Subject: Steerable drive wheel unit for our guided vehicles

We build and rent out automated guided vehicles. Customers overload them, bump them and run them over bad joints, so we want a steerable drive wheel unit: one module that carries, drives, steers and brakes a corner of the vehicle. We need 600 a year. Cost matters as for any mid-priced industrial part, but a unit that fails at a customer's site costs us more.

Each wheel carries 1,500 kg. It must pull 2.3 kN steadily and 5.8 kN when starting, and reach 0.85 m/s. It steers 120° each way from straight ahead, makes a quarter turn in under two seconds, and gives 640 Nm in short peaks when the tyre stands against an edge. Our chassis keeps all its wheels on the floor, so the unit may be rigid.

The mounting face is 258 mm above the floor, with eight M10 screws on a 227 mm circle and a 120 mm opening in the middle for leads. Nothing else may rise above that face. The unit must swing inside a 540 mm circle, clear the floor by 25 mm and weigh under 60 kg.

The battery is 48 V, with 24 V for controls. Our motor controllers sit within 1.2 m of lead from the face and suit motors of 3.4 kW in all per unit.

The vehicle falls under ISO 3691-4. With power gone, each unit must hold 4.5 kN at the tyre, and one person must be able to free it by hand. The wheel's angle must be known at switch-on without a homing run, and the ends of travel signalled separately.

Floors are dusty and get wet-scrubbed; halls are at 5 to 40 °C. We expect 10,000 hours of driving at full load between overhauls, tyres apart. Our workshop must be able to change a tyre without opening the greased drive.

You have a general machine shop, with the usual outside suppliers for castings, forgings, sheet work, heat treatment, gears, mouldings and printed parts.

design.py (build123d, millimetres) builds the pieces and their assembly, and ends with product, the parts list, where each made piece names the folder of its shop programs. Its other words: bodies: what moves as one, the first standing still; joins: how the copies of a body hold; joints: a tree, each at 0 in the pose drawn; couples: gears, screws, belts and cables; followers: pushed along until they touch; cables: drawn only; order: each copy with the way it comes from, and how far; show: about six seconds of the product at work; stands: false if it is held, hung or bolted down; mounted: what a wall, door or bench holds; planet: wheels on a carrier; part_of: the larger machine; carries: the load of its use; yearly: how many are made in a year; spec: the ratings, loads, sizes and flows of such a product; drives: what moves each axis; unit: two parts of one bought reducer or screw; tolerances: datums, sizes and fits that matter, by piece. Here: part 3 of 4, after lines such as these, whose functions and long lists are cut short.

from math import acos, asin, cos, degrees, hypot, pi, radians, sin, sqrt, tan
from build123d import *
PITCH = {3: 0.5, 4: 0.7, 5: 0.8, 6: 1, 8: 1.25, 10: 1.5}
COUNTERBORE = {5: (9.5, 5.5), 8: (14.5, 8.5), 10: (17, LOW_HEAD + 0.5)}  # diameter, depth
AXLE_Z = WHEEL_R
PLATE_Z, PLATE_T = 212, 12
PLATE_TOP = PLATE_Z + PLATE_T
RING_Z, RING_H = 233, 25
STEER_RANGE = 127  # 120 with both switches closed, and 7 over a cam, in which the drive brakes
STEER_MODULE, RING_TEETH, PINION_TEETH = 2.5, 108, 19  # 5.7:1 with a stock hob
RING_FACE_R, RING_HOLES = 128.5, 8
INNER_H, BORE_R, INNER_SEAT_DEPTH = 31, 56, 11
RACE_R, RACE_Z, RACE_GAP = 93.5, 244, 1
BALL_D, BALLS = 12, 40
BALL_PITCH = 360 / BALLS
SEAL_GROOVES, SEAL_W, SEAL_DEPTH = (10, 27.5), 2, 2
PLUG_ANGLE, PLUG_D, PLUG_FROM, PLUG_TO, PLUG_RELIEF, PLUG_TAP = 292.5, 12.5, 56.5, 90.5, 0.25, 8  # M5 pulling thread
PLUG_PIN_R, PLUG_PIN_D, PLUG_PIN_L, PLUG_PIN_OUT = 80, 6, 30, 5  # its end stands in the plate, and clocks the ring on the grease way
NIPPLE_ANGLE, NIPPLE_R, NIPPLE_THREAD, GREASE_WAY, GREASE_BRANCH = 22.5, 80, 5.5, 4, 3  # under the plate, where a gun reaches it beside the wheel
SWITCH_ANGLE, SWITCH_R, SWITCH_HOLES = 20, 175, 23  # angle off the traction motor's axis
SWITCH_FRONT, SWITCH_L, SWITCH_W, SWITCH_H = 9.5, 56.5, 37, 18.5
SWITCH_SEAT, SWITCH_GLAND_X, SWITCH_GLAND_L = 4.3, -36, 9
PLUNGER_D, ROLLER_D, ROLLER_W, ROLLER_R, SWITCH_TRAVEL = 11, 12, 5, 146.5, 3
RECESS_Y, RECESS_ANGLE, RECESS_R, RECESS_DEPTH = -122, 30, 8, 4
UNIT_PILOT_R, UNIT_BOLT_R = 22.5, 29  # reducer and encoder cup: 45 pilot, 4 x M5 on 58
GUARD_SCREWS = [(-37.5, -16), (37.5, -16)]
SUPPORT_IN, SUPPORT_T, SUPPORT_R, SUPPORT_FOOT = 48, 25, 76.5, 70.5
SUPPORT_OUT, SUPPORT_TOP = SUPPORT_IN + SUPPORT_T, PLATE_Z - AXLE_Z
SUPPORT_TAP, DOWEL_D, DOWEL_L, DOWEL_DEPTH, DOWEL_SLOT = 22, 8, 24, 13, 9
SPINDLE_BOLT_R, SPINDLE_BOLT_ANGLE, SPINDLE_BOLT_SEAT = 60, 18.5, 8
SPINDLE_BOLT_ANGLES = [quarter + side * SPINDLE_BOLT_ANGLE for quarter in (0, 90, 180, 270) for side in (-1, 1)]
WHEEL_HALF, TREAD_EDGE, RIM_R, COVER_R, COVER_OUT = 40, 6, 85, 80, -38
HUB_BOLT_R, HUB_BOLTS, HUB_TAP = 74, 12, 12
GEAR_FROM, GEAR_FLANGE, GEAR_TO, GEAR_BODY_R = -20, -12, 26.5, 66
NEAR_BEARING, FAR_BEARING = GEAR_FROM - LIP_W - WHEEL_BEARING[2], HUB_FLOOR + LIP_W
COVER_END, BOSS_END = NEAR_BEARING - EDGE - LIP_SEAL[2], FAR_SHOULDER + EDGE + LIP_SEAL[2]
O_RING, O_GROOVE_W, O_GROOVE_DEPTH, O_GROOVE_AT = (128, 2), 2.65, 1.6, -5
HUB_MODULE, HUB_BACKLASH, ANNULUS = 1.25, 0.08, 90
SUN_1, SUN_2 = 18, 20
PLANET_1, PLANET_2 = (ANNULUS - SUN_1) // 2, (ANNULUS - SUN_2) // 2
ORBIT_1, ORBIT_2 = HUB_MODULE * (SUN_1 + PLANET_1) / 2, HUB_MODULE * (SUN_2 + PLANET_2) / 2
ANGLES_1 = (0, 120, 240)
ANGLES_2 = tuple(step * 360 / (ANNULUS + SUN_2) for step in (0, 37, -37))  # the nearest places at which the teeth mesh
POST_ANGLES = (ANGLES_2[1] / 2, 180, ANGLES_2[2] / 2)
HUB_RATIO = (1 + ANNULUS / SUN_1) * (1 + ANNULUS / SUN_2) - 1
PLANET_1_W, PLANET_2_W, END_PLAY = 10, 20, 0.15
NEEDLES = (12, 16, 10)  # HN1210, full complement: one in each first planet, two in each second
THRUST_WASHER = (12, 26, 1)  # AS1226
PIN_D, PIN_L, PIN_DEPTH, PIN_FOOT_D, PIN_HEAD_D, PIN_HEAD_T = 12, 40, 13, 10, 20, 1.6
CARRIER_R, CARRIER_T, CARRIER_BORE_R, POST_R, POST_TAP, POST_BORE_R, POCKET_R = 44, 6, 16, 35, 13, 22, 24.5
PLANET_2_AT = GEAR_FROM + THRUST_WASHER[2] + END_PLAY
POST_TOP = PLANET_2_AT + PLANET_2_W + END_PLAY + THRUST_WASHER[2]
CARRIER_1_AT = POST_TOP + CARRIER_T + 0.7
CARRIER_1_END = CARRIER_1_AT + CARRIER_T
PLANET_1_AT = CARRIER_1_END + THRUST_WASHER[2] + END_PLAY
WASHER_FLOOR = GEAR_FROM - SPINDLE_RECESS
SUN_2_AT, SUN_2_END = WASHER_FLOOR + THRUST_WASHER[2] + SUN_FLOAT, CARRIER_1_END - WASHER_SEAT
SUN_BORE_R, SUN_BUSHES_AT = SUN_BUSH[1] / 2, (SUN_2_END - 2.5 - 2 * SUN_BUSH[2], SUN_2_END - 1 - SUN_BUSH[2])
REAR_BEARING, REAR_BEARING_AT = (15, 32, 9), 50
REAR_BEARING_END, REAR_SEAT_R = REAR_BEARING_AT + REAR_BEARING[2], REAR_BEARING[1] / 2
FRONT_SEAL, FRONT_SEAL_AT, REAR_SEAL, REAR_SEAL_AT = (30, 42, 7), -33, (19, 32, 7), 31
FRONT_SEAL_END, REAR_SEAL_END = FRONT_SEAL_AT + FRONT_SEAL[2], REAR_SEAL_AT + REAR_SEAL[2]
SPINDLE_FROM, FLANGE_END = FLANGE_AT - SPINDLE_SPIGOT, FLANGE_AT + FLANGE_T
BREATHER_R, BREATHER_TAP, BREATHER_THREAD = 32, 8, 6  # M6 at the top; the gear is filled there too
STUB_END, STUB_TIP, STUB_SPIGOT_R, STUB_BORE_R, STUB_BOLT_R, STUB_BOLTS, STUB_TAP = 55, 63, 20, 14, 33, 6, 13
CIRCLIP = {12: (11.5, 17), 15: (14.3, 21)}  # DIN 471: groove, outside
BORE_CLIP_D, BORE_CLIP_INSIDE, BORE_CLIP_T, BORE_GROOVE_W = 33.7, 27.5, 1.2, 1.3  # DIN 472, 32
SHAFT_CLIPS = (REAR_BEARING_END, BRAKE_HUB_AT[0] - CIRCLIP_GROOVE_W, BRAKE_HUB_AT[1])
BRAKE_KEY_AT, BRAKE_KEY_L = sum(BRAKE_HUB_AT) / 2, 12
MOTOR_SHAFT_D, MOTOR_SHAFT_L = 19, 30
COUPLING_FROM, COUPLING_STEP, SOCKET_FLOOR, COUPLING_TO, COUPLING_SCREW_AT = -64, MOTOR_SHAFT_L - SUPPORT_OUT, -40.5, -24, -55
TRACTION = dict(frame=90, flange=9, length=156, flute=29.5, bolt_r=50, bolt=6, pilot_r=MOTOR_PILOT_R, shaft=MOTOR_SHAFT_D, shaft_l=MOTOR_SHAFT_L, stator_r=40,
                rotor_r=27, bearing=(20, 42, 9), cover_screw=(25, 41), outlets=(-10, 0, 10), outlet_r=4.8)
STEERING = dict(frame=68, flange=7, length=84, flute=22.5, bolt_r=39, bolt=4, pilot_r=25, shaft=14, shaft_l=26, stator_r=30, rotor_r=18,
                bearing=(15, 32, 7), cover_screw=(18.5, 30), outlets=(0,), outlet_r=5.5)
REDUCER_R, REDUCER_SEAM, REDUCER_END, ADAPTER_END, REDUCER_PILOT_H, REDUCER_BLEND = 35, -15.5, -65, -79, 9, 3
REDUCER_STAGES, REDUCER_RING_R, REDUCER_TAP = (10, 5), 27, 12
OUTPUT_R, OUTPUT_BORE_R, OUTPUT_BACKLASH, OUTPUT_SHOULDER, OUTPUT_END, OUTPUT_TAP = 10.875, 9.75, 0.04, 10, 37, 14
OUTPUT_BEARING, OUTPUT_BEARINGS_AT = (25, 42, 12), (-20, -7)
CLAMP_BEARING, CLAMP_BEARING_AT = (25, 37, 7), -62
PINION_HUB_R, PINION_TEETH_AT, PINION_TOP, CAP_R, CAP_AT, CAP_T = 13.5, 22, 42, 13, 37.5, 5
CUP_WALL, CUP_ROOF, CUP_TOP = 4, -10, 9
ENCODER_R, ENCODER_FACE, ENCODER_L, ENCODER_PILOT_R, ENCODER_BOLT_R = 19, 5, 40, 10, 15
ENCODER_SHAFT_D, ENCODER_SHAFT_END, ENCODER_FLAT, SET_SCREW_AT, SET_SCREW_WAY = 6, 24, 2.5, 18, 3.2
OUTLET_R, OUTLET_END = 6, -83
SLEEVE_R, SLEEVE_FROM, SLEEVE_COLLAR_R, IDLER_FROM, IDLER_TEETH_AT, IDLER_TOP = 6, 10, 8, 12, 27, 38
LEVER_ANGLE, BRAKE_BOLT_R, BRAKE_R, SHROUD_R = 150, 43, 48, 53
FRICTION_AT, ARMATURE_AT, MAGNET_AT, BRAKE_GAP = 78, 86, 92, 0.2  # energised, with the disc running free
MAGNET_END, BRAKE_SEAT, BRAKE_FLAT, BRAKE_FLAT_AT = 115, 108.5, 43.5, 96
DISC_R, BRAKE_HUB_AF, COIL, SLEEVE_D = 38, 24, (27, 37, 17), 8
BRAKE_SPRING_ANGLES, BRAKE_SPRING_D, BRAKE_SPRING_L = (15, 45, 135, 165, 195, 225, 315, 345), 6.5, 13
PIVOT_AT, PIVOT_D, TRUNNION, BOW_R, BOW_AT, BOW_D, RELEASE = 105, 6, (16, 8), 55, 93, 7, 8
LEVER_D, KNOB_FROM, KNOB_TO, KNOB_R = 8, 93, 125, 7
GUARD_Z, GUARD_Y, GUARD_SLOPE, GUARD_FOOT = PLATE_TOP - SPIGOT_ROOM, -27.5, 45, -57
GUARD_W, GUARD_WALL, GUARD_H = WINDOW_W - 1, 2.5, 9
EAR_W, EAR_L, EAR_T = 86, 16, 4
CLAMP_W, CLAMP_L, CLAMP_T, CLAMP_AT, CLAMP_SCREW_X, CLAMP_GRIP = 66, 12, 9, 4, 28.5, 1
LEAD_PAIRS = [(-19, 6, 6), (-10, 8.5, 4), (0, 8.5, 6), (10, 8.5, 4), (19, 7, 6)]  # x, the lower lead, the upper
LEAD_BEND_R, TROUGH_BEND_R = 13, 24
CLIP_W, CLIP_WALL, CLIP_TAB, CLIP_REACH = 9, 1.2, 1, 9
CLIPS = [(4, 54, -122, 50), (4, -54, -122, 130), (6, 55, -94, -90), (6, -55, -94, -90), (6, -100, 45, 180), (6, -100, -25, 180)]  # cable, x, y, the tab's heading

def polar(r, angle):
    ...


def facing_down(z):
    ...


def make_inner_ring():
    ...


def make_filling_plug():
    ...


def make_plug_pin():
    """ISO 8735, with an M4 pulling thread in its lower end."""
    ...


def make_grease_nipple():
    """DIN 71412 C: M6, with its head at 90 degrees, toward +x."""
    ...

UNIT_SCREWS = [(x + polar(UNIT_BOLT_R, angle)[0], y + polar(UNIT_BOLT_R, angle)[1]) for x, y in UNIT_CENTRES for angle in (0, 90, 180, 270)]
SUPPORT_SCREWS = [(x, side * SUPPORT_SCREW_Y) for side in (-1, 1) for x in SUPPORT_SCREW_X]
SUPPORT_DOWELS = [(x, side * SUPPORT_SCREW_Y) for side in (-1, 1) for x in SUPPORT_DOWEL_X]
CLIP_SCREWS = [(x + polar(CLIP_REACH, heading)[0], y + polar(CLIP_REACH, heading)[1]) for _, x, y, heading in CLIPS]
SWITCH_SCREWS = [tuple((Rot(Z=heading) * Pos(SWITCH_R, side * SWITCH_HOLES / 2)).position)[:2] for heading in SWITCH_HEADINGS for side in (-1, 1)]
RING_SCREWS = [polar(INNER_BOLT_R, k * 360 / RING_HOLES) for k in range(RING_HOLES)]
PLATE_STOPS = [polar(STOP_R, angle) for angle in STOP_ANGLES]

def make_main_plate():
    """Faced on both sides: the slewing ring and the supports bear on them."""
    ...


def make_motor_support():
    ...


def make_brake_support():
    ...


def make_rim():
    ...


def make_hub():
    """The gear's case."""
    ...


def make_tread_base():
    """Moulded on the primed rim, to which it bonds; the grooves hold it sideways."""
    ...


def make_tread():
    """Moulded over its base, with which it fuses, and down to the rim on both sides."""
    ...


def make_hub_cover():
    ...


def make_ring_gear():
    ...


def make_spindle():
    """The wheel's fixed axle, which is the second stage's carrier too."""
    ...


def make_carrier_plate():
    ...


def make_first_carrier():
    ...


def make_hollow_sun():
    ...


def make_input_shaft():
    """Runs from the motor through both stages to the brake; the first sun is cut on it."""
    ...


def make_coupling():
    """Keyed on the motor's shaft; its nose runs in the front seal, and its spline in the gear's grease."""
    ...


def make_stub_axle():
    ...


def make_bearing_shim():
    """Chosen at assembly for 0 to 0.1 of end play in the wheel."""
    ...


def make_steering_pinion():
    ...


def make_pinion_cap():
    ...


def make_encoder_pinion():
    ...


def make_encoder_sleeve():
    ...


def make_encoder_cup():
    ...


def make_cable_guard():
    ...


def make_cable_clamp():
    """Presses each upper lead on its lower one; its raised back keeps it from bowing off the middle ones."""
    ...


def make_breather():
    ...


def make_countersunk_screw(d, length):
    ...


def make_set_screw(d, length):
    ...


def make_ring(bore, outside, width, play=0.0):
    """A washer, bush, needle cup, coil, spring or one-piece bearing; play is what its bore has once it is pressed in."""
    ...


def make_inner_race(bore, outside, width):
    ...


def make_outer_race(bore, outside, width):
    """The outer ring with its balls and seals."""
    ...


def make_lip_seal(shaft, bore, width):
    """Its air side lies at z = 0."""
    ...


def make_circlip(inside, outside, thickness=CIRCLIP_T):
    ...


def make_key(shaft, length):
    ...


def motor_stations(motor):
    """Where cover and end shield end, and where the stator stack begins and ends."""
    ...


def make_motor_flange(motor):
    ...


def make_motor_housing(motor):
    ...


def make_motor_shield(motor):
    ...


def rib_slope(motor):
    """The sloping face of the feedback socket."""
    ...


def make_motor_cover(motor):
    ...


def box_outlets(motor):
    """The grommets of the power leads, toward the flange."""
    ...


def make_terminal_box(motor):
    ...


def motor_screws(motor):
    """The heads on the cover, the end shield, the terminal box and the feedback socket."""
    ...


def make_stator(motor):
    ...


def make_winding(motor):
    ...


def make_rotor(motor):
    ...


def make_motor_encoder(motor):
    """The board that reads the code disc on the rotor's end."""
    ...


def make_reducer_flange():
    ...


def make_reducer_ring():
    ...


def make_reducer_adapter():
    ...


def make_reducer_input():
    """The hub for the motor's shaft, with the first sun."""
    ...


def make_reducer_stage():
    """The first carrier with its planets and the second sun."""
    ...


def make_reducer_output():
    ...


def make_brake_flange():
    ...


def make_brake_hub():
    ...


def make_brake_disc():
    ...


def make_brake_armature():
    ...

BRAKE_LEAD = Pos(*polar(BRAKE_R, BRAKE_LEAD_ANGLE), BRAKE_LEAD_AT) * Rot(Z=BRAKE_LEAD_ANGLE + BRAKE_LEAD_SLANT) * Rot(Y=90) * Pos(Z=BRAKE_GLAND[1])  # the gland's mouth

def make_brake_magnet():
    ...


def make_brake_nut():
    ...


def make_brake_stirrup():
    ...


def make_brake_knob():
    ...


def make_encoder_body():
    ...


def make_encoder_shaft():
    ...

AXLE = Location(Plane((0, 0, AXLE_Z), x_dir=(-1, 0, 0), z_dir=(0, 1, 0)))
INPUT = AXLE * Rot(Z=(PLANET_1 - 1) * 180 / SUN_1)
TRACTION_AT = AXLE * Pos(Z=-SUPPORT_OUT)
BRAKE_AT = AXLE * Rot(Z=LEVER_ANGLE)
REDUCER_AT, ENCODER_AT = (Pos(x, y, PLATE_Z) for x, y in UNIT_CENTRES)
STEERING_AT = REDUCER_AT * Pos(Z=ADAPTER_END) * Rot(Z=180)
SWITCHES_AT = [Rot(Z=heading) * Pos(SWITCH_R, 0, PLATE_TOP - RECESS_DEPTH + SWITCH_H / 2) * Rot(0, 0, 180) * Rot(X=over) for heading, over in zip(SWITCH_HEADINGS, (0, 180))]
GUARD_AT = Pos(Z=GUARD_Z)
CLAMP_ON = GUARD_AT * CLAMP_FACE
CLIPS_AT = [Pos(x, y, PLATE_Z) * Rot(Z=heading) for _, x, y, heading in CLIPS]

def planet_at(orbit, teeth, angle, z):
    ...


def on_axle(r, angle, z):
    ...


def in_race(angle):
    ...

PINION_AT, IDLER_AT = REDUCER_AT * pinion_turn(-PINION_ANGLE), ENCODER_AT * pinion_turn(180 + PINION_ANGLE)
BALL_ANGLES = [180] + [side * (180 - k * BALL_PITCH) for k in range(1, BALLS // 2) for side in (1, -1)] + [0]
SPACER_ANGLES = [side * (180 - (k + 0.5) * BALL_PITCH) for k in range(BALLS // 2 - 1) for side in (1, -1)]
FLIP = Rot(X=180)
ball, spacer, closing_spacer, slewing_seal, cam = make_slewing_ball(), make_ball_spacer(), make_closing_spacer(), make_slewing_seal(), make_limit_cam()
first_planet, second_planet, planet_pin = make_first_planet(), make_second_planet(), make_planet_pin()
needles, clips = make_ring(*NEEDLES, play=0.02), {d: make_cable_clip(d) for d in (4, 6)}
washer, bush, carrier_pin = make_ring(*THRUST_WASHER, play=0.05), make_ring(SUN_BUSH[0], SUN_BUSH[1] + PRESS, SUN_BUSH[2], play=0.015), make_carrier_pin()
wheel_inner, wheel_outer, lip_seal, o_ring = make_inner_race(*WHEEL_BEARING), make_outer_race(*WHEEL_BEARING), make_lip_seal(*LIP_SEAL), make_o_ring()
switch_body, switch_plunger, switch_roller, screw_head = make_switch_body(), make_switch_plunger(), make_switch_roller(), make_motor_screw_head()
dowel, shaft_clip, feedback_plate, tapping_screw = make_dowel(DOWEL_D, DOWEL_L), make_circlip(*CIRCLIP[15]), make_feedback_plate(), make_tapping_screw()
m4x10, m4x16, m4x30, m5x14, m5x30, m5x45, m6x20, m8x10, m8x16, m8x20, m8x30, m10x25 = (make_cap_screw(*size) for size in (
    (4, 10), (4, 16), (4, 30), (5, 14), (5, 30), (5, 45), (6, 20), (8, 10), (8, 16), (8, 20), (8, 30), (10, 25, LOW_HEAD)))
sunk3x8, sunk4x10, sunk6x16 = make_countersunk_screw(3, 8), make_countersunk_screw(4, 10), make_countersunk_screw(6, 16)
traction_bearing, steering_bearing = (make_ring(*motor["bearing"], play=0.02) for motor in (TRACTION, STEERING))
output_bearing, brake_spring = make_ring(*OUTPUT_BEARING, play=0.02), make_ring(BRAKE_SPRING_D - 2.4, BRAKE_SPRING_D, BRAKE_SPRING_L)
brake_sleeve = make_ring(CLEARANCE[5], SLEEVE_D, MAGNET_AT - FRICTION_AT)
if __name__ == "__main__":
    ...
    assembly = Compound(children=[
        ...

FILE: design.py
        Pos(*PLATE_STOPS[1], PLATE_TOP) * m8x10,  # Stop screw, thread lock-3
        Pos(Z=PLATE_TOP) * make_inner_ring(),  # Inner ring-1
        *[in_race(angle) * ball for angle in BALL_ANGLES],  # Slewing ball
        *[in_race(angle) * Rot(X=90) * spacer for angle in SPACER_ANGLES],  # Ball spacer
        *[in_race(side * BALL_PITCH / 2) * Rot(X=side * 90) * closing_spacer for side in (1, -1)],  # Closing spacer
        *[Pos(Z=PLATE_TOP + z) * slewing_seal for z in SEAL_GROOVES],  # Slewing seal
        Rot(Z=PLUG_ANGLE) * Pos(PLUG_FROM, 0, RACE_Z) * Rot(0, 90, 90) * make_filling_plug(),  # Filling plug-1
        Pos(*polar(PLUG_PIN_R, PLUG_ANGLE), PLATE_TOP - PLUG_PIN_OUT) * make_plug_pin(),  # Plug pin-1
        Pos(*polar(NIPPLE_R, NIPPLE_ANGLE)) * facing_down(PLATE_Z) * make_grease_nipple(),  # Grease nipple-1
        *[Pos(x, y, PLATE_TOP + INNER_H - INNER_SEAT_DEPTH) * m8x30 for x, y in RING_SCREWS],  # Ring screw, thread lock
        Pos(Z=PLATE_Z) * make_main_plate(),  # Main plate-1
        AXLE * Pos(Z=-SUPPORT_IN) * Rot(Y=180) * make_motor_support(),  # Motor support-1
        AXLE * Pos(Z=SUPPORT_IN) * make_brake_support(),  # Brake support-1
        *[Pos(x, y, PLATE_TOP - COUNTERBORE[10][1]) * m10x25 for x, y in SUPPORT_SCREWS],  # Support screw, thread lock
        *[Pos(x, y, PLATE_Z - DOWEL_DEPTH) * dowel for x, y in SUPPORT_DOWELS],  # Support dowel
        AXLE * make_hub(),  # Hub-1
        AXLE * make_rim(),  # Rim-1
        AXLE * make_tread_base(),  # Tread base-1
        AXLE * make_tread(),  # Tread-1
        AXLE * make_hub_cover(),  # Hub cover-1
        AXLE * make_ring_gear(),  # Ring gear-1
        *[on_axle(HUB_BOLT_R, k * 360 / HUB_BOLTS, COVER_OUT + COUNTERBORE[5][1]) * FLIP * m5x30 for k in range(HUB_BOLTS)],  # Hub screw, thread lock
        *[AXLE * Pos(Z=z) * o_ring for z in (GEAR_FROM + O_GROOVE_DEPTH / 2, O_GROOVE_AT + O_GROOVE_W / 2)],  # O-ring
        *[AXLE * Pos(Z=z) * wheel_inner for z in (NEAR_BEARING, FAR_BEARING)],  # Wheel bearing inner
        *[AXLE * Pos(Z=z) * wheel_outer for z in (NEAR_BEARING, FAR_BEARING)],  # Wheel bearing outer
        *[AXLE * place * lip_seal for place in (Pos(Z=COVER_END), facing_down(BOSS_END))],  # Lip seal
        AXLE * make_spindle(),  # Spindle-1
        *[on_axle(SPINDLE_BOLT_R, angle, SPINDLE_BOLT_SEAT - SUPPORT_OUT) * FLIP * m8x16 for angle in SPINDLE_BOLT_ANGLES],  # Spindle screw, thread lock
        AXLE * Pos(Y=BREATHER_R) * facing_down(SPINDLE_FROM) * make_breather(),  # Breather-1
        AXLE * Pos(Z=FRONT_SEAL_AT) * make_lip_seal(*FRONT_SEAL),  # Front shaft seal-1
        *[on_axle(ORBIT_2, angle, GEAR_FROM - PIN_DEPTH + 1) * carrier_pin for angle in ANGLES_2],  # Carrier pin
        *[planet_at(ORBIT_2, PLANET_2, angle, PLANET_2_AT) * second_planet for angle in ANGLES_2],  # Second planet
        *[on_axle(ORBIT_2, angle, z) * needles for z in (PLANET_2_AT, PLANET_2_AT + NEEDLES[2]) for angle in ANGLES_2],  # Needle bearing

        *[on_axle(ORBIT_2, angle, z) * washer for z in (GEAR_FROM, POST_TOP - THRUST_WASHER[2]) for angle in ANGLES_2],  # Thrust washer
        *[on_axle(ORBIT_1, angle, CARRIER_1_END) * washer for angle in ANGLES_1],  # Thrust washer
        *[AXLE * Pos(Z=z) * washer for z in (WASHER_FLOOR, SUN_2_END)],  # Thrust washer
        AXLE * Pos(Z=POST_TOP) * make_carrier_plate(),  # Carrier plate-1
        *[on_axle(POST_R, angle, POST_TOP + CARRIER_T) * sunk6x16 for angle in POST_ANGLES],  # Carrier screw, thread lock
        AXLE * make_hollow_sun(),  # Hollow sun-1
        *[AXLE * Pos(Z=z) * bush for z in SUN_BUSHES_AT],  # Sun bush
        AXLE * Pos(Z=CARRIER_1_AT) * make_first_carrier(),  # First carrier-1
        *[on_axle(ORBIT_1, angle, CARRIER_1_END) * planet_pin for angle in ANGLES_1],  # Planet pin
        *[planet_at(ORBIT_1, PLANET_1, angle, PLANET_1_AT) * first_planet for angle in ANGLES_1],  # First planet
        *[on_axle(ORBIT_1, angle, PLANET_1_AT) * needles for angle in ANGLES_1],  # Needle bearing
        INPUT * make_input_shaft(),  # Input shaft-1
        INPUT * make_coupling(),  # Coupling-1
        INPUT * Location((0, MOTOR_SHAFT_D / 2 + 5, COUPLING_SCREW_AT), (-90, 0, 0)) * make_set_screw(5, 5),  # Coupling screw, thread lock-1
        INPUT * Pos(Z=BRAKE_KEY_AT) * make_key(REAR_BEARING[0], BRAKE_KEY_L),  # Brake key-1
        *[INPUT * Pos(Z=z) * shaft_clip for z in SHAFT_CLIPS],  # Shaft circlip
        AXLE * Pos(Z=REAR_BEARING_AT) * make_inner_race(*REAR_BEARING),  # Rear bearing inner-1
        AXLE * Pos(Z=REAR_BEARING_AT) * make_outer_race(*REAR_BEARING),  # Rear bearing outer-1
        AXLE * Pos(Z=REAR_BEARING_END) * make_circlip(BORE_CLIP_INSIDE, BORE_CLIP_D, BORE_CLIP_T),  # Bore circlip-1
        AXLE * facing_down(REAR_SEAL_END) * make_lip_seal(*REAR_SEAL),  # Rear shaft seal-1
        AXLE * make_stub_axle(),  # Stub axle-1
        AXLE * Pos(Z=STUB_END) * make_bearing_shim(),  # Bearing shim-1
        *[on_axle(STUB_BOLT_R, k * 360 / STUB_BOLTS, SUPPORT_OUT - COUNTERBORE[8][1]) * m8x20 for k in range(STUB_BOLTS)],  # Stub screw, thread lock
        TRACTION_AT * make_motor_flange(TRACTION),  # Traction motor flange-1
        TRACTION_AT * make_motor_housing(TRACTION),  # Traction motor housing-1
        TRACTION_AT * make_motor_shield(TRACTION),  # Traction motor shield-1
        TRACTION_AT * make_motor_cover(TRACTION),  # Traction motor cover-1
        TRACTION_AT * make_terminal_box(TRACTION),  # Traction terminal box-1
        TRACTION_AT * rib_slope(TRACTION) * feedback_plate,  # Traction feedback socket-1
        TRACTION_AT * make_stator(TRACTION),  # Traction stator-1
        TRACTION_AT * make_winding(TRACTION),  # Traction winding-1
        TRACTION_AT * make_motor_encoder(TRACTION),  # Traction encoder-1
        INPUT * Pos(Z=-SUPPORT_OUT) * make_rotor(TRACTION),  # Traction rotor-1
        *[TRACTION_AT * Pos(Z=z) * traction_bearing for z in (-TRACTION["flange"], motor_stations(TRACTION)[0])],  # Traction motor bearing
        *[TRACTION_AT * place * screw_head for place in motor_screws(TRACTION)],  # Traction cover screw
        *[TRACTION_AT * Pos(*polar(TRACTION["bolt_r"], 45 + 90 * k)) * facing_down(-TRACTION["flange"]) * m6x20 for k in range(4)],  # Traction flange screw, thread lock
        BRAKE_AT * make_brake_flange(),  # Brake flange-1
        INPUT * make_brake_hub(),  # Brake hub-1
        INPUT * make_brake_disc(),  # Brake disc-1
        BRAKE_AT * make_brake_armature(),  # Brake armature-1
        BRAKE_AT * make_brake_magnet(),  # Brake magnet-1
        BRAKE_AT * Pos(Z=MAGNET_AT + 0.5) * make_ring(2 * COIL[0], 2 * COIL[1], COIL[2] - 0.5),  # Brake coil-1
        *[BRAKE_AT * Pos(*polar(BRAKE_BOLT_R - 1, angle), MAGNET_AT) * brake_spring for angle in BRAKE_SPRING_ANGLES],  # Brake spring
        *[BRAKE_AT * Pos(*polar(BRAKE_BOLT_R, 120 * k), FRICTION_AT) * brake_sleeve for k in range(3)],  # Brake sleeve
        BRAKE_AT * make_brake_nut(),  # Brake nut-1
        BRAKE_AT * make_brake_stirrup(),  # Brake stirrup-1
        BRAKE_AT * Pos(KNOB_FROM, 0, BOW_AT) * Rot(Y=90) * make_brake_knob(),  # Brake knob-1
        *[BRAKE_AT * Pos(*polar(BRAKE_BOLT_R, 120 * k), BRAKE_SEAT) * m5x45 for k in range(3)],  # Brake screw, thread lock
        REDUCER_AT * make_reducer_flange(),  # Reducer flange-1
        REDUCER_AT * make_reducer_ring(),  # Reducer ring-1
        REDUCER_AT * make_reducer_adapter(),  # Reducer adapter-1
        REDUCER_AT * make_reducer_input(),  # Reducer input-1
        REDUCER_AT * make_reducer_stage(),  # Reducer stage-1
        PINION_AT * make_reducer_output(),  # Reducer output-1
        *[REDUCER_AT * Pos(Z=z) * output_bearing for z in OUTPUT_BEARINGS_AT],  # Reducer output bearing
        REDUCER_AT * Pos(Z=CLAMP_BEARING_AT) * make_ring(*CLAMP_BEARING, play=0.02),  # Reducer input bearing-1
        STEERING_AT * make_motor_flange(STEERING),  # Steering motor flange-1
        STEERING_AT * make_motor_housing(STEERING),  # Steering motor housing-1
        STEERING_AT * make_motor_shield(STEERING),  # Steering motor shield-1
        STEERING_AT * make_motor_cover(STEERING),  # Steering motor cover-1
        STEERING_AT * make_terminal_box(STEERING),  # Steering terminal box-1
        STEERING_AT * rib_slope(STEERING) * feedback_plate,  # Steering feedback socket-1
        STEERING_AT * make_stator(STEERING),  # Steering stator-1
        STEERING_AT * make_winding(STEERING),  # Steering winding-1
        STEERING_AT * make_motor_encoder(STEERING),  # Steering encoder-1
        REDUCER_AT * Pos(Z=ADAPTER_END) * make_rotor(STEERING),  # Steering rotor-1
        *[STEERING_AT * Pos(Z=z) * steering_bearing for z in (-STEERING["flange"], motor_stations(STEERING)[0])],  # Steering motor bearing
        *[STEERING_AT * place * screw_head for place in motor_screws(STEERING)],  # Steering cover screw
        *[STEERING_AT * Pos(*polar(STEERING["bolt_r"], 45 + 90 * k)) * facing_down(-STEERING["flange"]) * m4x16 for k in range(4)],  # Steering flange screw, thread lock
        *[Pos(x, y, PLATE_TOP - COUNTERBORE[5][1]) * m5x14 for x, y in UNIT_SCREWS],  # Plate screw, thread lock
        PINION_AT * make_steering_pinion(),  # Steering pinion-1
        PINION_AT * Pos(Z=CAP_AT) * make_pinion_cap(),  # Pinion cap-1
        PINION_AT * Pos(Z=CAP_AT + CAP_T) * make_countersunk_screw(5, 16),  # Pinion screw, thread lock-1
        ENCODER_AT * make_encoder_cup(),  # Encoder cup-1
        ENCODER_AT * make_encoder_body(),  # Angle encoder-1
        IDLER_AT * make_encoder_shaft(),  # Angle encoder shaft-1
        *[ENCODER_AT * Pos(*polar(ENCODER_BOLT_R, 120 * k), CUP_TOP) * sunk3x8 for k in range(3)],  # Encoder screw, thread lock
        IDLER_AT * make_encoder_sleeve(),  # Encoder sleeve-1
        IDLER_AT * make_encoder_pinion(),  # Encoder pinion-1
        IDLER_AT * Pos(Z=IDLER_TOP) * make_circlip(*CIRCLIP[12]),  # Sleeve circlip-1
        IDLER_AT * Pos(ENCODER_FLAT + 8, 0, SET_SCREW_AT) * Rot(Y=90) * make_set_screw(3, 8),  # Set screw, thread lock-1
        *[place * switch_body for place in SWITCHES_AT],  # Limit switch
        *[place * switch_plunger for place in SWITCHES_AT],  # Switch plunger
        *[place * Pos(SWITCH_R - ROLLER_R, 0) * switch_roller for place in SWITCHES_AT],  # Switch roller
        *[Pos(x, y, PLATE_TOP - RECESS_DEPTH + SWITCH_H - SWITCH_SEAT) * m4x30 for x, y in SWITCH_SCREWS],  # Switch screw, thread lock
        GUARD_AT * make_cable_guard(),  # Cable guard-1
        *[GUARD_AT * Pos(x, y, EAR_T) * m4x10 for x, y in GUARD_SCREWS],  # Guard screw, thread lock
        CLAMP_ON * make_cable_clamp(),  # Cable clamp-1
        *[CLAMP_ON * Pos(side * CLAMP_SCREW_X, 0, CLAMP_T) * tapping_screw for side in (-1, 1)],  # Clamp screw
        *[place * clips[4] for place in CLIPS_AT[:2]],  # Small cable clip
        *[place * clips[6] for place in CLIPS_AT[2:]],  # Cable clip
        *[Pos(x, y) * facing_down(PLATE_Z - CLIP_TAB) * m4x10 for x, y in CLIP_SCREWS],  # Clip screw, thread lock
    ])


# ================================================================ product
def copies(name, count):
    return [f"{name}-{k}" for k in range(1, count + 1)]


def one(*names):
    return [f"{name}-1" for name in names]


def made(name, material, finish):
    return {name: {"folder": name.lower().replace(" ", "_"), "material": material, "finish": finish}}


def unit(bought, parts, **more):
    """The parts of one bought unit: name, material, finish, grams."""
    return {name: {"bought": bought, "material": material, "finish": finish, "grams": grams, **more, **({"threads": THREADS[name]} if name in THREADS else {})}
            for name, material, finish, grams in parts}


def motor_parts(name, grams):
    parts = [("motor flange", "aluminium", MOTOR_GREY), ("motor housing", "aluminium", MOTOR_GREY), ("motor shield", "aluminium", MOTOR_GREY),
             ("motor cover", "aluminium", MOTOR_GREY), ("terminal box", "aluminium", MOTOR_GREY), ("stator", "steel", "steel"), ("winding", "copper", "copper"),
             ("encoder", "FR4", "green plastic"), ("rotor", "steel", "steel"), ("motor bearing", "steel", "steel"), ("cover screw", "steel", "zinc steel"),
             ("feedback socket", "aluminium", "aluminium")]
    return [(f"{name} {part}", *looks, mass) for (part, *looks), mass in zip(parts, grams)]


def motor_copies(name):
    """All of a motor but its rotor."""
    fixed = ("motor flange", "motor housing", "motor shield", "motor cover", "terminal box", "feedback socket", "stator", "winding", "encoder")
    return one(*[f"{name} {part}" for part in fixed]) + copies(f"{name} motor bearing", 2) + copies(f"{name} cover screw", 12)


def tapped_holes(d, spots, z0, z1):
    return [{"male": False, "d": d, "pitch": PITCH[d], "from": [x, y, z0], "to": [x, y, z1]} for x, y in spots]


def at(place, x=0.0, y=0.0, z=0.0):
    return [round(v, 3) for v in (place * Pos(x, y, z)).position]


def way(place, x=0.0, y=0.0, z=0.0):
    return [round(v, 5) for v in (place * Pos(x, y, z)).position - place.position]


def hinge(name, on, place, **more):
    return {"name": name, "type": "hinge", "on": on, "moves": name, "at": at(place), "axis": way(place, z=1), **more}


def put(names, direction=None, travel=40, **more):
    names = [names] if isinstance(names, str) else names
    return {"put": names, **({"from": list(direction), "travel": travel} if direction else {}), **more}


def group(name, *steps):
    return {"group": name, "steps": list(steps)}


def load(copy, angle):
    """A ball or spacer goes in through the filling hole and round the race."""
    return put(copy, INWARD, 50, turn={"at": [0, 0, RACE_Z], "axis": UP, "angle": -angle})


def cable(d, *points):
    return {"d": d, "finish": "black rubber", "through": [["steering", list(point), list(direction)] for point, direction in points]}


def through_guard(k, layer):
    """A lead's way up the trough, through the clamp and the ring's bore to the mounting face. The upper leads come in level, under the plate."""
    x, d = LEAD_PAIRS[k][0], LEAD_PAIRS[k][1 + layer]
    line, bend = CLAMP_ON * Pos(x, 0, (2 * layer - 1) * d / 2), TROUGH_BEND_R + (1 - layer) * GUARD_H
    slope, (run, rise) = way(line, y=1), polar(1, GUARD_SLOPE)
    head = (line * Pos(Y=CLAMP_L / 2)).position
    upright = head + Vector(0, bend * (1 - rise), bend * run)
    if layer:
        level, lead_in = PLATE_Z - d / 2 - CLIP_WALL, TROUGH_BEND_R * tan(radians(GUARD_SLOPE / 2))
        corner = (level - line.position.Z) / rise
        entry = [((x, at(line, y=corner)[1] - lead_in, level), BRAKE_SIDE), (at(line, y=corner + lead_in), slope)]
    else:
        entry = [(at(line, y=GUARD_FOOT - 25), slope)]
    return [*entry, (at(line, y=-CLAMP_L / 2), slope), (at(Pos(head)), slope), (at(Pos(upright)), UP), (at(Pos(x, upright.Y, RING_Z + RING_H)), UP)]


def in_clip(k, along=1):
    """Into a clip and out of it."""
    return [(at(CLIPS_AT[k], y=end * along * CLIP_W / 2, z=-CLIPS[k][0] / 2 - CLIP_WALL), way(CLIPS_AT[k], y=along)) for end in (-1, 1)]


def switch_lead(k, side):
    """The lead bends outward at the gland."""
    place, gland, r = SWITCHES_AT[k], SWITCH_W / 2 + SWITCH_GLAND_L, LEAD_BEND_R
    return [(at(place, SWITCH_GLAND_X, gland), way(place, y=1)), (at(place, SWITCH_GLAND_X - r, gland + r), way(place, x=-1)),
            (at(place, SWITCH_GLAND_X - 2 * r, gland + r, -side * r), DOWN), (at(place, SWITCH_GLAND_X - r, gland + r, -side * 2 * r), way(place, x=1)),
            (at(place, 0, 0, -side * 1.8 * r), way(place, x=1, y=-0.4)), *in_clip(k, side), *through_guard(2 + side, 1)]


UP, DOWN, MOTOR_SIDE, BRAKE_SIDE, RIGHT, LEFT = [0, 0, 1], [0, 0, -1], [0, -1, 0], [0, 1, 0], [1, 0, 0], [-1, 0, 0]
INWARD = [*polar(-1, PLUG_ANGLE), 0]
GREY, MOTOR_GREY, LIGHT_GREY, BLUE, ORANGE = "#5a5c60 paint", "#4c4e52 paint", "#8a8c90 paint", "#5f9fe6 plastic", "#f7953f plastic"
ALLOY, CASE, C45, S355 = "alloy steel 42CrMo4", "case-hardening steel 16MnCr5", "steel C45", "structural steel S355"
RING_SCREW, SUPPORT_SCREW, HUB_SCREW, SPINDLE_SCREW, CARRIER_SCREW, STUB_SCREW, PLATE_SCREW, PINION_SCREW, BRAKE_SCREW = (
    f"{name} screw, thread lock" for name in ("Ring", "Support", "Hub", "Spindle", "Carrier", "Stub", "Plate", "Pinion", "Brake"))
CAM_SCREW, ENCODER_SCREW, SET_SCREW, TRACTION_SCREW, STEERING_SCREW, SWITCH_SCREW, GUARD_SCREW, CLIP_SCREW, STOP_SCREW, COUPLING_SCREW = (
    f"{name} screw, thread lock" for name in ("Cam", "Encoder", "Set", "Traction flange", "Steering flange", "Switch", "Guard", "Clip", "Stop", "Coupling"))
WASHERS = copies("Thrust washer", 11)
BRAKE = one("Brake flange", "Brake armature", "Brake magnet", "Brake coil", "Brake nut") + copies("Brake spring", len(BRAKE_SPRING_ANGLES)) + copies("Brake sleeve", 3)
REDUCER = one("Reducer flange", "Reducer ring", "Reducer adapter", "Reducer input bearing") + copies("Reducer output bearing", 2)
STEER_RATIO = RING_TEETH / PINION_TEETH
FIRST_PLANET_RATIO = ANNULUS / PLANET_1 * (1 + ANNULUS / SUN_2)
THREADS = {
    "Reducer flange": tapped_holes(5, [polar(UNIT_BOLT_R, 90 * k) for k in range(4)], 0, -REDUCER_TAP),
    "Reducer adapter": tapped_holes(4, [polar(STEERING["bolt_r"], 45 + 90 * k) for k in range(4)], ADAPTER_END, ADAPTER_END + REDUCER_TAP),
    "Reducer output": tapped_holes(5, [(0, 0)], OUTPUT_END, OUTPUT_END - OUTPUT_TAP),
    "Angle encoder": tapped_holes(3, [polar(ENCODER_BOLT_R, 120 * k) for k in range(3)], ENCODER_FACE, ENCODER_FACE - 6),
    **{name: [{"male": True, "d": d, "pitch": PITCH[d], "from": [0, 0, 0], "to": [0, 0, -length]}]
       for name, d, length in (("Grease nipple", 6, NIPPLE_THREAD), ("Breather", 6, BREATHER_THREAD), (SUPPORT_SCREW, 10, 25))},
}

product = {
    "name": "AGV steerable drive wheel unit",
    "yearly": 600,
    "pieces": {
        **made("Outer ring", ALLOY, GREY), **made("Inner ring", ALLOY, GREY), **made("Filling plug", ALLOY, GREY), **made("Limit cam", S355, "zinc steel"),
        **made("Main plate", S355, GREY), **made("Motor support", S355, GREY), **made("Brake support", S355, GREY),
        **made("Tread base", "TPU", ORANGE), **made("Tread", "TPU", ORANGE),
        **made("Rim", C45, GREY), **made("Hub", C45, GREY), **made("Hub cover", C45, GREY), **made("Ring gear", ALLOY, "steel"),
        **made("Spindle", ALLOY, "blackened steel"), **made("Carrier plate", C45, "steel"), **made("First carrier", ALLOY, "steel"),
        **made("First planet", CASE, "steel"), **made("Second planet", CASE, "steel"), **made("Hollow sun", CASE, "steel"), **made("Planet pin", CASE, "steel"),
        **made("Carrier pin", CASE, "steel"), **made("Input shaft", CASE, "steel"), **made("Coupling", ALLOY, "steel"), **made("Stub axle", C45, "blackened steel"),
        **made("Bearing shim", "stainless steel 304", "steel"), **made("Steering pinion", CASE, GREY), **made("Pinion cap", C45, GREY),
        **made("Encoder pinion", "acetal (POM)", "white plastic"), **made("Encoder sleeve", "stainless steel 303", "steel"),
        **made("Encoder cup", "aluminium 6061-T6", LIGHT_GREY), **made("Cable guard", "PA12", "black plastic"), **made("Cable clamp", "PA12", "black plastic"),
        **unit("servo motor 48 V 3000 W 68 A 3000 rpm 9.55 Nm with encoder, 90 frame, 156 long", motor_parts("Traction", (190, 690, 130, 210, 50, 1600, 900, 10, 1900, 60, 0.4, 0.8))),
        **unit("servo motor 48 V 400 W 8.9 A 3000 rpm 1.27 Nm with encoder", motor_parts("Steering", (85, 160, 70, 130, 50, 380, 250, 6, 370, 25, 0.4, 0.8))),
        **unit("planetary reducer 50:1, two stages, 70 frame, 60 Nm, taper roller output for 3 kN radial (6 kN peak), shaft DIN 5480 W22", [
            ("Reducer flange", "steel", LIGHT_GREY, 350), ("Reducer ring", "steel", LIGHT_GREY, 730), ("Reducer adapter", "aluminium", "#717377 paint", 150),
            ("Reducer input", "steel", "steel", 65), ("Reducer stage", "steel", "steel", 125), ("Reducer output", "steel", "steel", 310),
            ("Reducer output bearing", "steel", "steel", 64), ("Reducer input bearing", "steel", "steel", 22)]),
        **unit("spring-applied brake 24 V 25 W 16 Nm with hand release", [
            ("Brake flange", "steel", MOTOR_GREY, 400), ("Brake hub", "steel", "steel", 42), ("Brake disc", "friction lining", "brown plastic", 65),
            ("Brake armature", "steel", MOTOR_GREY, 270), ("Brake magnet", "steel", MOTOR_GREY, 710), ("Brake coil", "copper", "copper", 200),
            ("Brake spring", "spring steel", "steel", 1.5), ("Brake sleeve", "steel", "steel", 3), ("Brake nut", "steel", LIGHT_GREY, 170),
            ("Brake stirrup", "steel", "chrome", 95), ("Brake knob", "bakelite", "black plastic", 4)]),
        **unit("absolute multi-turn encoder 38 mm, 6 mm shaft, 24 V, CANopen", [("Angle encoder", "aluminium", MOTOR_GREY, 120), ("Angle encoder shaft", "steel", "steel", 15)]),
        **unit("roller plunger limit switch 24 V 1 A, normally closed", [
            ("Limit switch", "PBT", BLUE, 70), ("Switch plunger", "PBT", BLUE, 5), ("Switch roller", "steel", "blackened steel", 4)]),
        **unit("rubber-lined P-clip DIN 3016, 4 mm, band 9", [("Small cable clip", "steel", "black rubber", 1.5)]),
        **unit("rubber-lined P-clip DIN 3016, 6 mm, band 9", [("Cable clip", "steel", "black rubber", 2)]),
        **unit("BEARING 61918-2RS 90x125x18", [("Wheel bearing inner", "steel", "steel", 240), ("Wheel bearing outer", "steel", "steel", 350)]),
        **unit("BEARING 6002-2RS C3 15x32x9", [("Rear bearing inner", "steel", "steel", 10), ("Rear bearing outer", "steel", "steel", 20)]),
        **unit("full-complement needle roller bearing HN1210", [("Needle bearing", "steel", "steel", 5)]),
        **unit("thrust washer AS1226", [("Thrust washer", "steel", "steel", 3)]),
        **unit("plain bush 12x14x12, PTFE-lined", [("Sun bush", "bronze", "bronze", 4)]),
        **unit("hardened dowel pin with pulling thread ISO 8735 6x30", [("Plug pin", "hardened steel", "steel", 6)]),
        **unit("low head cap screw DIN 7984 M10x25, 010.9", [(SUPPORT_SCREW, "steel", "blackened steel", 20)]),
        **unit("radial shaft seal 100x125x7 NBR, narrow", [("Lip seal", "rubber NBR", "black rubber", 40)]),
        **unit("radial shaft seal DIN 3760 A 30x42x7 FKM", [("Front shaft seal", "rubber FKM", "brown rubber", 7)]),
        **unit("radial shaft seal DIN 3760 A 19x32x7 FKM", [("Rear shaft seal", "rubber FKM", "brown rubber", 5)]),
        **unit("breather vent M6 with sintered filter", [("Breather", "brass", "brass", 3)]),
        **unit("slewing ring lip seal NBR", [("Slewing seal", "rubber NBR", "black rubber", 5)]),
        **unit("slewing ring ball spacer for 12 mm balls", [("Ball spacer", "PA6", "white plastic", 0.4)]),
        **unit("slewing ring closing spacer for 12 mm balls", [("Closing spacer", "PA6", "white plastic", 0.3)]),  # a stock spacer, pared flat at assembly
        **unit("grease nipple DIN 71412 C M6, 90 degrees", [("Grease nipple", "steel", "zinc steel", 9)]),
        **unit("parallel key DIN 6885 A 5x5x12", [("Brake key", "steel", "steel", 2.1)]),
        **unit("circlip DIN 471 15x1", [("Shaft circlip", "spring steel", "blackened steel", 0.7)], flexible=True),
        **unit("circlip DIN 471 12x1", [("Sleeve circlip", "spring steel", "blackened steel", 0.5)], flexible=True),
        **unit("circlip DIN 472 32x1.2", [("Bore circlip", "spring steel", "blackened steel", 2.2)], flexible=True),
        **{name: {"bought": size} for name, size in (
            ("Slewing ball", "BALL 12"), ("O-ring", "ORING 128x2"), ("Support dowel", "ISO2338 8x24"), (STUB_SCREW, "ISO4762 M8x20"), (RING_SCREW, "ISO4762 M8x30"),
            (CARRIER_SCREW, "ISO10642 M6x16"), (PINION_SCREW, "ISO10642 M5x16"), (CAM_SCREW, "ISO10642 M4x10"), (ENCODER_SCREW, "ISO10642 M3x8"),
            (GUARD_SCREW, "ISO4762 M4x10"), (CLIP_SCREW, "ISO4762 M4x10"), (SET_SCREW, "ISO4026 M3x8"), (COUPLING_SCREW, "ISO4026 M5x5"))},
        **{name: {"bought": size, "finish": "blackened steel"} for name, size in (
            (HUB_SCREW, "ISO4762 M5x30"), (PLATE_SCREW, "ISO4762 M5x14"), (TRACTION_SCREW, "ISO4762 M6x20"), (STEERING_SCREW, "ISO4762 M4x16"),
            (BRAKE_SCREW, "ISO4762 M5x45"), (SWITCH_SCREW, "ISO4762 M4x30"), (STOP_SCREW, "ISO4762 M8x10"), ("Clamp screw", "TAPPING 3.5x16"))},
        SPINDLE_SCREW: {"bought": "ISO4762 M8x16", "finish": "zinc steel"},
    },
    "bodies": {
        "chassis ring": one("Outer ring") + copies("Limit cam", 2) + copies(CAM_SCREW, 4) + one(STOP_SCREW),
        "steering": one("Inner ring", "Filling plug", "Plug pin", "Grease nipple", "Main plate", "Motor support", "Brake support", "Spindle", "Carrier plate", "Stub axle",
                        "Bearing shim", "Rear bearing outer", "Bore circlip", "Front shaft seal", "Rear shaft seal", "Breather", "Encoder cup", "Angle encoder",
                        "Cable guard", "Cable clamp")
        + motor_copies("Traction") + motor_copies("Steering") + BRAKE + REDUCER + WASHERS[:6] + WASHERS[9:10] + copies(STOP_SCREW, 3)[1:]
        + [copy for name, count in (
            ("Slewing ball", BALLS), ("Ball spacer", BALLS - 2), ("Closing spacer", 2), ("Slewing seal", 2), (RING_SCREW, RING_HOLES), (SUPPORT_SCREW, 8), ("Support dowel", 4), ("Wheel bearing inner", 2),
            (SPINDLE_SCREW, 8), ("Carrier pin", 3), (CARRIER_SCREW, 3), (STUB_SCREW, STUB_BOLTS), (TRACTION_SCREW, 4), (STEERING_SCREW, 4), (BRAKE_SCREW, 3),
            (PLATE_SCREW, 8), (ENCODER_SCREW, 3), ("Limit switch", 2), (SWITCH_SCREW, 4), (GUARD_SCREW, 2), ("Clamp screw", 2),
            ("Small cable clip", 2), ("Cable clip", 4), (CLIP_SCREW, len(CLIPS))) for copy in copies(name, count)],
        "wheel": one("Hub", "Rim", "Tread base", "Tread", "Hub cover", "Ring gear") + copies(HUB_SCREW, HUB_BOLTS) + copies("O-ring", 2) + copies("Wheel bearing outer", 2) + copies("Lip seal", 2),
        **{f"second planet {k}": [f"Second planet-{k}", f"Needle bearing-{k}", f"Needle bearing-{k + 3}"] for k in (1, 2, 3)},
        "first carrier": one("Hollow sun", "First carrier") + copies("Sun bush", 2) + copies("Planet pin", 3) + WASHERS[6:9] + WASHERS[10:],
        **{f"first planet {k}": [f"First planet-{k}", f"Needle bearing-{k + 6}"] for k in (1, 2, 3)},
        "input shaft": one("Input shaft", "Coupling", COUPLING_SCREW, "Brake key", "Rear bearing inner", "Traction rotor", "Brake hub", "Brake disc")
        + copies("Shaft circlip", 3),
        "brake release": one("Brake stirrup", "Brake knob"),
        "steering pinion": one("Steering pinion", "Pinion cap", PINION_SCREW, "Reducer output"),
        "reducer stage": one("Reducer stage"),
        "steering rotor": one("Steering rotor", "Reducer input"),
        "encoder pinion": one("Encoder pinion", "Encoder sleeve", "Sleeve circlip", SET_SCREW, "Angle encoder shaft"),
        **{f"plunger {k}": [f"Switch plunger-{k}", f"Switch roller-{k}"] for k in (1, 2)},  # each roller turns in its plunger
    },
    "joins": [
        ["Tread base-1", "Rim-1", "overmould"], ["Tread-1", "Tread base-1", "overmould"], ["Tread-1", "Rim-1", "overmould"], ["Rim-1", "Hub-1", "press"],
        ["Plug pin-1", "Inner ring-1", "press"], ["Encoder pinion-1", "Encoder sleeve-1", "press"],
        ["Wheel bearing outer-1", "Hub cover-1", "press"], ["Wheel bearing outer-2", "Hub-1", "press"], ["Lip seal-1", "Hub cover-1", "press"], ["Lip seal-2", "Hub-1", "press"],
        ["Front shaft seal-1", "Spindle-1", "press"], ["Rear shaft seal-1", "Stub axle-1", "press"], ["Rear bearing inner-1", "Input shaft-1", "press"],
        *[[f"Support dowel-{k}", "Motor support-1" if k < 3 else "Brake support-1", "press"] for k in (1, 2, 3, 4)],
        *[[copy, "Hollow sun-1", "press"] for copy in copies("Sun bush", 2)],
        *[[copy, "Spindle-1", "press"] for copy in copies("Carrier pin", 3)],
        *[[copy, "First carrier-1", "press"] for copy in copies("Planet pin", 3)],
        *[[f"Needle bearing-{k + later}", f"{stage} planet-{k}", "press"] for stage, later in (("Second", 0), ("Second", 3), ("First", 6)) for k in (1, 2, 3)],
    ],
    "joints": [
        # A cam opens its switch 5 degrees before each end; the drive brakes over that way and stands with the roller on the cam's middle, short of the stop screws.
        hinge("steering", "chassis ring", Pos(Z=RACE_Z), range=[-STEER_RANGE, STEER_RANGE]),
        hinge("wheel", "steering", AXLE),
        *[hinge(f"second planet {k}", "steering", on_axle(ORBIT_2, angle, PLANET_2_AT + PLANET_2_W / 2)) for k, angle in enumerate(ANGLES_2, 1)],
        hinge("first carrier", "steering", AXLE),
        *[hinge(f"first planet {k}", "first carrier", on_axle(ORBIT_1, angle, PLANET_1_AT + PLANET_1_W / 2)) for k, angle in enumerate(ANGLES_1, 1)],
        hinge("input shaft", "steering", AXLE),
        hinge("brake release", "steering", BRAKE_AT * Pos(Z=PIVOT_AT) * Rot(X=90), range=[0, RELEASE], holds_by="hand"),
        hinge("steering pinion", "steering", REDUCER_AT),
        hinge("reducer stage", "steering", REDUCER_AT * Pos(Z=-38)),
        hinge("steering rotor", "steering", STEERING_AT),
        hinge("encoder pinion", "steering", ENCODER_AT),
        *[{"name": f"plunger {k}", "type": "slide", "on": "steering", "moves": f"plunger {k}", "at": at(place), "axis": way(place, x=-1), "range": [0, SWITCH_TRAVEL + 2]}
          for k, place in enumerate(SWITCHES_AT, 1)],
    ],
    "couples": [
        *[{"follows": f"second planet {k}", "drive": "wheel", "ratio": ANNULUS / PLANET_2, "between": [f"Second planet-{k}", "Ring gear-1"]} for k in (1, 2, 3)],
        {"follows": "first carrier", "drive": "second planet 1", "ratio": -PLANET_2 / SUN_2, "between": ["Hollow sun-1", "Second planet-1"]},
        *[{"follows": f"first planet {k}", "drive": "wheel", "ratio": FIRST_PLANET_RATIO, "between": [f"First planet-{k}", "Ring gear-1"], "planet": True} for k in (1, 2, 3)],
        {"follows": "input shaft", "drive": "first planet 1", "ratio": -HUB_RATIO / FIRST_PLANET_RATIO, "between": ["Input shaft-1", "First planet-1"], "planet": True},
        {"follows": "steering pinion", "drive": "steering", "ratio": STEER_RATIO, "between": ["Steering pinion-1", "Outer ring-1"], "planet": True},
        # An idler: it turns the encoder's shaft and carries none of the steering torque.
        {"follows": "encoder pinion", "drive": "steering", "ratio": STEER_RATIO, "between": ["Encoder pinion-1", "Outer ring-1"], "planet": True},
        {"follows": "reducer stage", "drive": "steering pinion", "ratio": REDUCER_STAGES[1], "between": ["Reducer stage-1", "Reducer output-1"], "unit": True},
        {"follows": "steering rotor", "drive": "reducer stage", "ratio": REDUCER_STAGES[0], "between": ["Reducer input-1", "Reducer stage-1"], "unit": True},
    ],
    "followers": [{"joint": f"plunger {k}", "between": [f"Switch roller-{k}", f"Limit cam-{k}"], "toward": -1} for k in (1, 2)],
    "drives": [
        # The steering drive's current limit keeps the reducer to twice its rated torque.
        {"joint": "steering", "by": ["Steering stator-1", "Steering rotor-1"], "rated": 320, "peak": 640, "speed": 63},
        {"joint": "wheel", "by": ["Traction stator-1", "Traction rotor-1"], "rated": 260, "peak": 576, "speed": 562.5, "brake": True},
    ],

    # Rails, all from the vehicle through the ring's bore; both servo drives and the stop circuit stand in the vehicle.
    #   48 V, 68 A (150 A peak)   traction drive -> three 16 mm2 cores -> traction motor
    #   48 V, 8.9 A (18 A peak)   steering drive -> 4 x 1.5 mm2 cable -> steering motor
    #   5 V, 0.2 A each           the drives' feedback inputs -> shielded cables -> the motors' encoders
    #   24 V, 1.1 A               the traction drive's brake output -> brake lead -> brake coil
    #   24 V, 0.1 A and CAN       controller -> encoder lead -> angle encoder
    #   24 V, 10 mA each          the steering drive's limit inputs -> switch leads -> limit switches, normally closed
    # Each rail's fuse stands in the vehicle, ahead of its drive; none is above extra-low voltage.
    # The vehicle's stop button cuts both drives' torque and the brake's current.
    # The leads run unbroken for 1.5 m past the clamp: the traction cores end in lugs for the drive's studs, the others in keyed plugs.
    # The vehicle grips the bundle 700 above the clamp, and that length takes the steering's twist. Here it ends at the mounting face
    "cables": [
        *[cable(8.5, (at(TRACTION_AT, -x, y, z), BRAKE_SIDE), ((x, -130, AXLE_Z + y), BRAKE_SIDE), *through_guard(k, 0)) for k, (x, y, z) in enumerate(box_outlets(TRACTION), 1)],
        cable(6, (at(TRACTION_AT * rib_slope(TRACTION)), way(TRACTION_AT * rib_slope(TRACTION), z=1)), ((0, -190, 182), (0, 1, 0.45)), *through_guard(2, 1)),
        cable(7, (at(STEERING_AT, *box_outlets(STEERING)[0]), UP), ((93, -148, 135), LEFT), ((40, -122, 152), (-0.75, 0.65, 0.15)), *through_guard(4, 0)),
        cable(6, (at(STEERING_AT * rib_slope(STEERING)), way(STEERING_AT * rib_slope(STEERING), z=1)), ((100, -168, 66), LEFT), ((78, -143, 66), BRAKE_SIDE),
              ((79, -98, 110), UP), ((80, -94, 186), UP), *in_clip(2, -1), *through_guard(4, 1)),
        cable(4, *switch_lead(0, 1)),
        cable(4, *switch_lead(1, -1)),
        cable(6, (at(ENCODER_AT, z=OUTLET_END), DOWN), (at(ENCODER_AT, z=OUTLET_END - 15), DOWN), (at(ENCODER_AT, 24, 0, OUTLET_END - 39), RIGHT),
              (at(ENCODER_AT, 48, -2, OUTLET_END - 15), (0, -0.2, 1)), ((-46, -115, 152), (1, 0.1, 0.4)), *through_guard(0, 0)),
        cable(6, (at(BRAKE_AT * BRAKE_LEAD), way(BRAKE_AT * BRAKE_LEAD, z=1)), ((-72, 104, 31), LEFT), ((-108, 104, 43), (-0.85, 0, 0.5)), ((-122, 100, 80), (0, -0.15, 1)),
              ((-103, 82, 178), (0.15, -0.2, 1)), *in_clip(4), *in_clip(5), ((-82, -73, 207.8), (0.3, -1, 0)), *in_clip(3), *through_guard(0, 1)),
    ],
    "order": [
        group("slewing ring",
              put("Inner ring-1"), put("Slewing seal-1", DOWN), put("Slewing seal-2", UP), put("Outer ring-1", UP), load("Slewing ball-1", BALL_ANGLES[0]),
              *[step for k in range(1, BALLS - 1) for step in (load(f"Ball spacer-{k}", SPACER_ANGLES[k - 1]), load(f"Slewing ball-{k + 1}", BALL_ANGLES[k]))],
              load("Closing spacer-1", BALL_PITCH / 2), load("Closing spacer-2", -BALL_PITCH / 2), put(f"Slewing ball-{BALLS}", INWARD, 50),
              put("Filling plug-1", INWARD), put("Plug pin-1", DOWN), put(copies("Limit cam", 2), DOWN), put(copies(CAM_SCREW, 4) + one(STOP_SCREW), DOWN)),
        group("cover", put("Hub cover-1"), put(["Wheel bearing inner-1", "Wheel bearing outer-1"], MOTOR_SIDE), put("Lip seal-1", MOTOR_SIDE)),
        *[group(f"First planet {k}", put(f"First planet-{k}"), put(f"Needle bearing-{k + 6}", BRAKE_SIDE)) for k in (1, 2, 3)],
        *[group(f"Second planet {k}", put(f"Second planet-{k}"), put(f"Needle bearing-{k}", MOTOR_SIDE), put(f"Needle bearing-{k + 3}", BRAKE_SIDE)) for k in (1, 2, 3)],
        group("first stage",
              put("Hollow sun-1"), put("Sun bush-1", MOTOR_SIDE), put("Sun bush-2", BRAKE_SIDE), put("First carrier-1", BRAKE_SIDE), put(WASHERS[6:9] + WASHERS[10:], BRAKE_SIDE),
              *[put(f"@First planet {k}", BRAKE_SIDE) for k in (1, 2, 3)], put(copies("Planet pin", 3), BRAKE_SIDE)),
        group("annulus", put("Ring gear-1"), put("O-ring-1", MOTOR_SIDE), put("O-ring-2", BRAKE_SIDE, 50)),
        group("tyre", put("Rim-1"), put("Tread base-1", in_place="poured"), put("Tread-1", in_place="poured")),  # each layer is shot in its mould
        group("hub", put("Hub-1"), put(["Wheel bearing inner-2", "Wheel bearing outer-2"], BRAKE_SIDE), put("Lip seal-2", BRAKE_SIDE), put("@tyre", BRAKE_SIDE, 100)),
        group("stub",
              put("Stub axle-1"), put("Rear shaft seal-1", MOTOR_SIDE), put(one("Rear bearing inner", "Rear bearing outer"), BRAKE_SIDE), put("Bore circlip-1", BRAKE_SIDE),
              put("Input shaft-1", MOTOR_SIDE, 80), put("Shaft circlip-1", BRAKE_SIDE)),
        group("traction motor", put(motor_copies("Traction") + one("Traction rotor")), put("Coupling-1", BRAKE_SIDE), put(one(COUPLING_SCREW), way(INPUT, y=1), 15)),
        group("steering gearmotor",
              put(REDUCER + one("Reducer input", "Reducer stage", "Reducer output")), put(motor_copies("Steering") + one("Steering rotor"), DOWN),
              put(copies(STEERING_SCREW, 4), DOWN, 90)),
        group("encoder", put("Encoder cup-1"), put(one("Angle encoder", "Angle encoder shaft"), DOWN, 70), put(copies(ENCODER_SCREW, 3), UP)),
        group("idler", put("Encoder sleeve-1"), put("Encoder pinion-1", UP), put("Sleeve circlip-1", UP)),
        # The hub gear is built with its axle upright.
        put("Spindle-1"),
        put("Front shaft seal-1", MOTOR_SIDE),
        put("@cover", BRAKE_SIDE, 60),
        put(copies("Carrier pin", 3), BRAKE_SIDE),
        put(WASHERS[:3] + WASHERS[9:10], BRAKE_SIDE),
        *[put(f"@Second planet {k}", BRAKE_SIDE) for k in (1, 2, 3)],
        put(WASHERS[3:6], BRAKE_SIDE),
        put("Carrier plate-1", BRAKE_SIDE),
        put(copies(CARRIER_SCREW, 3), BRAKE_SIDE),
        put("@first stage", BRAKE_SIDE),
        put("@annulus", BRAKE_SIDE, 120),
        put("@hub", BRAKE_SIDE, 140),
        put(copies(HUB_SCREW, HUB_BOLTS), MOTOR_SIDE, 60),
        put("@stub", BRAKE_SIDE, 100),
        put("Motor support-1", MOTOR_SIDE),
        put(copies(SPINDLE_SCREW, 8), MOTOR_SIDE),
        put("Breather-1", MOTOR_SIDE),  # after a third of the gear's room is filled with NLGI 00 grease
        put("Bearing shim-1", BRAKE_SIDE, 50),  # to the stub axle's end as measured from the motor support, with the bearings pushed home
        put("Brake support-1", BRAKE_SIDE, 50),
        put(copies(STUB_SCREW, STUB_BOLTS), BRAKE_SIDE),
        put(copies("Support dowel", 4), UP),
        put("Main plate-1", UP),
        put(copies(SUPPORT_SCREW, 8) + copies(STOP_SCREW, 3)[1:], UP),
        put("Grease nipple-1", DOWN, 15),
        put("@traction motor", MOTOR_SIDE, 60),  # the wheel is rocked until the spline enters
        put(copies(TRACTION_SCREW, 4), MOTOR_SIDE, 170),
        put("Shaft circlip-2", BRAKE_SIDE),
        put("Brake key-1", way(INPUT, x=1), 15),
        put(BRAKE + one("Brake hub", "Brake disc", "Brake stirrup", "Brake knob"), BRAKE_SIDE),  # the hub goes on first, and the rest over it
        put("Shaft circlip-3", BRAKE_SIDE),
        put(copies(BRAKE_SCREW, 3), BRAKE_SIDE, 60),
        put("@steering gearmotor", DOWN, 50),
        put("@encoder", DOWN),
        put(copies(PLATE_SCREW, 8), UP),
        *[put([f"Limit switch-{k}", f"Switch plunger-{k}", f"Switch roller-{k}"], UP) for k in (1, 2)],
        put(copies(SWITCH_SCREW, 4), UP),
        # The leads and their plugs are passed up through notch and window while the plate's top is open; the guard slides in under them.
        put("Cable guard-1", way(CLAMP_ON, y=1), 80),
        put(copies(GUARD_SCREW, 2), UP),
        put("Cable clamp-1", way(CLAMP_ON, z=1)),
        put(copies("Clamp screw", 2), way(CLAMP_ON, z=1)),
        put(copies("Small cable clip", 2), path=[[0, 0, -20], [0, -110, 0]]),
        put(copies("Cable clip", 4), DOWN, 20),
        put(copies(CLIP_SCREW, len(CLIPS)), DOWN, 20),
        put("@slewing ring", UP),
        put(copies(RING_SCREW, RING_HOLES), UP),
        put("Steering pinion-1", UP, 50),
        put("Pinion cap-1", UP),
        put(one(PINION_SCREW), UP),
        put("@idler", UP, 50),
        put(one(SET_SCREW), way(IDLER_AT, x=1), 15),
    ],
    "show": [
        {"move": {"wheel": 120}, "seconds": 1.1, "steady": True},
        {"move": {"wheel": 360, "steering": STEER_RANGE}, "seconds": 2.2, "steady": True},
        {"move": {"wheel": 840, "steering": -STEER_RANGE}, "seconds": 4.4, "steady": True},
        {"move": {"wheel": 1080, "steering": 0}, "seconds": 2.2, "steady": True},
    ],
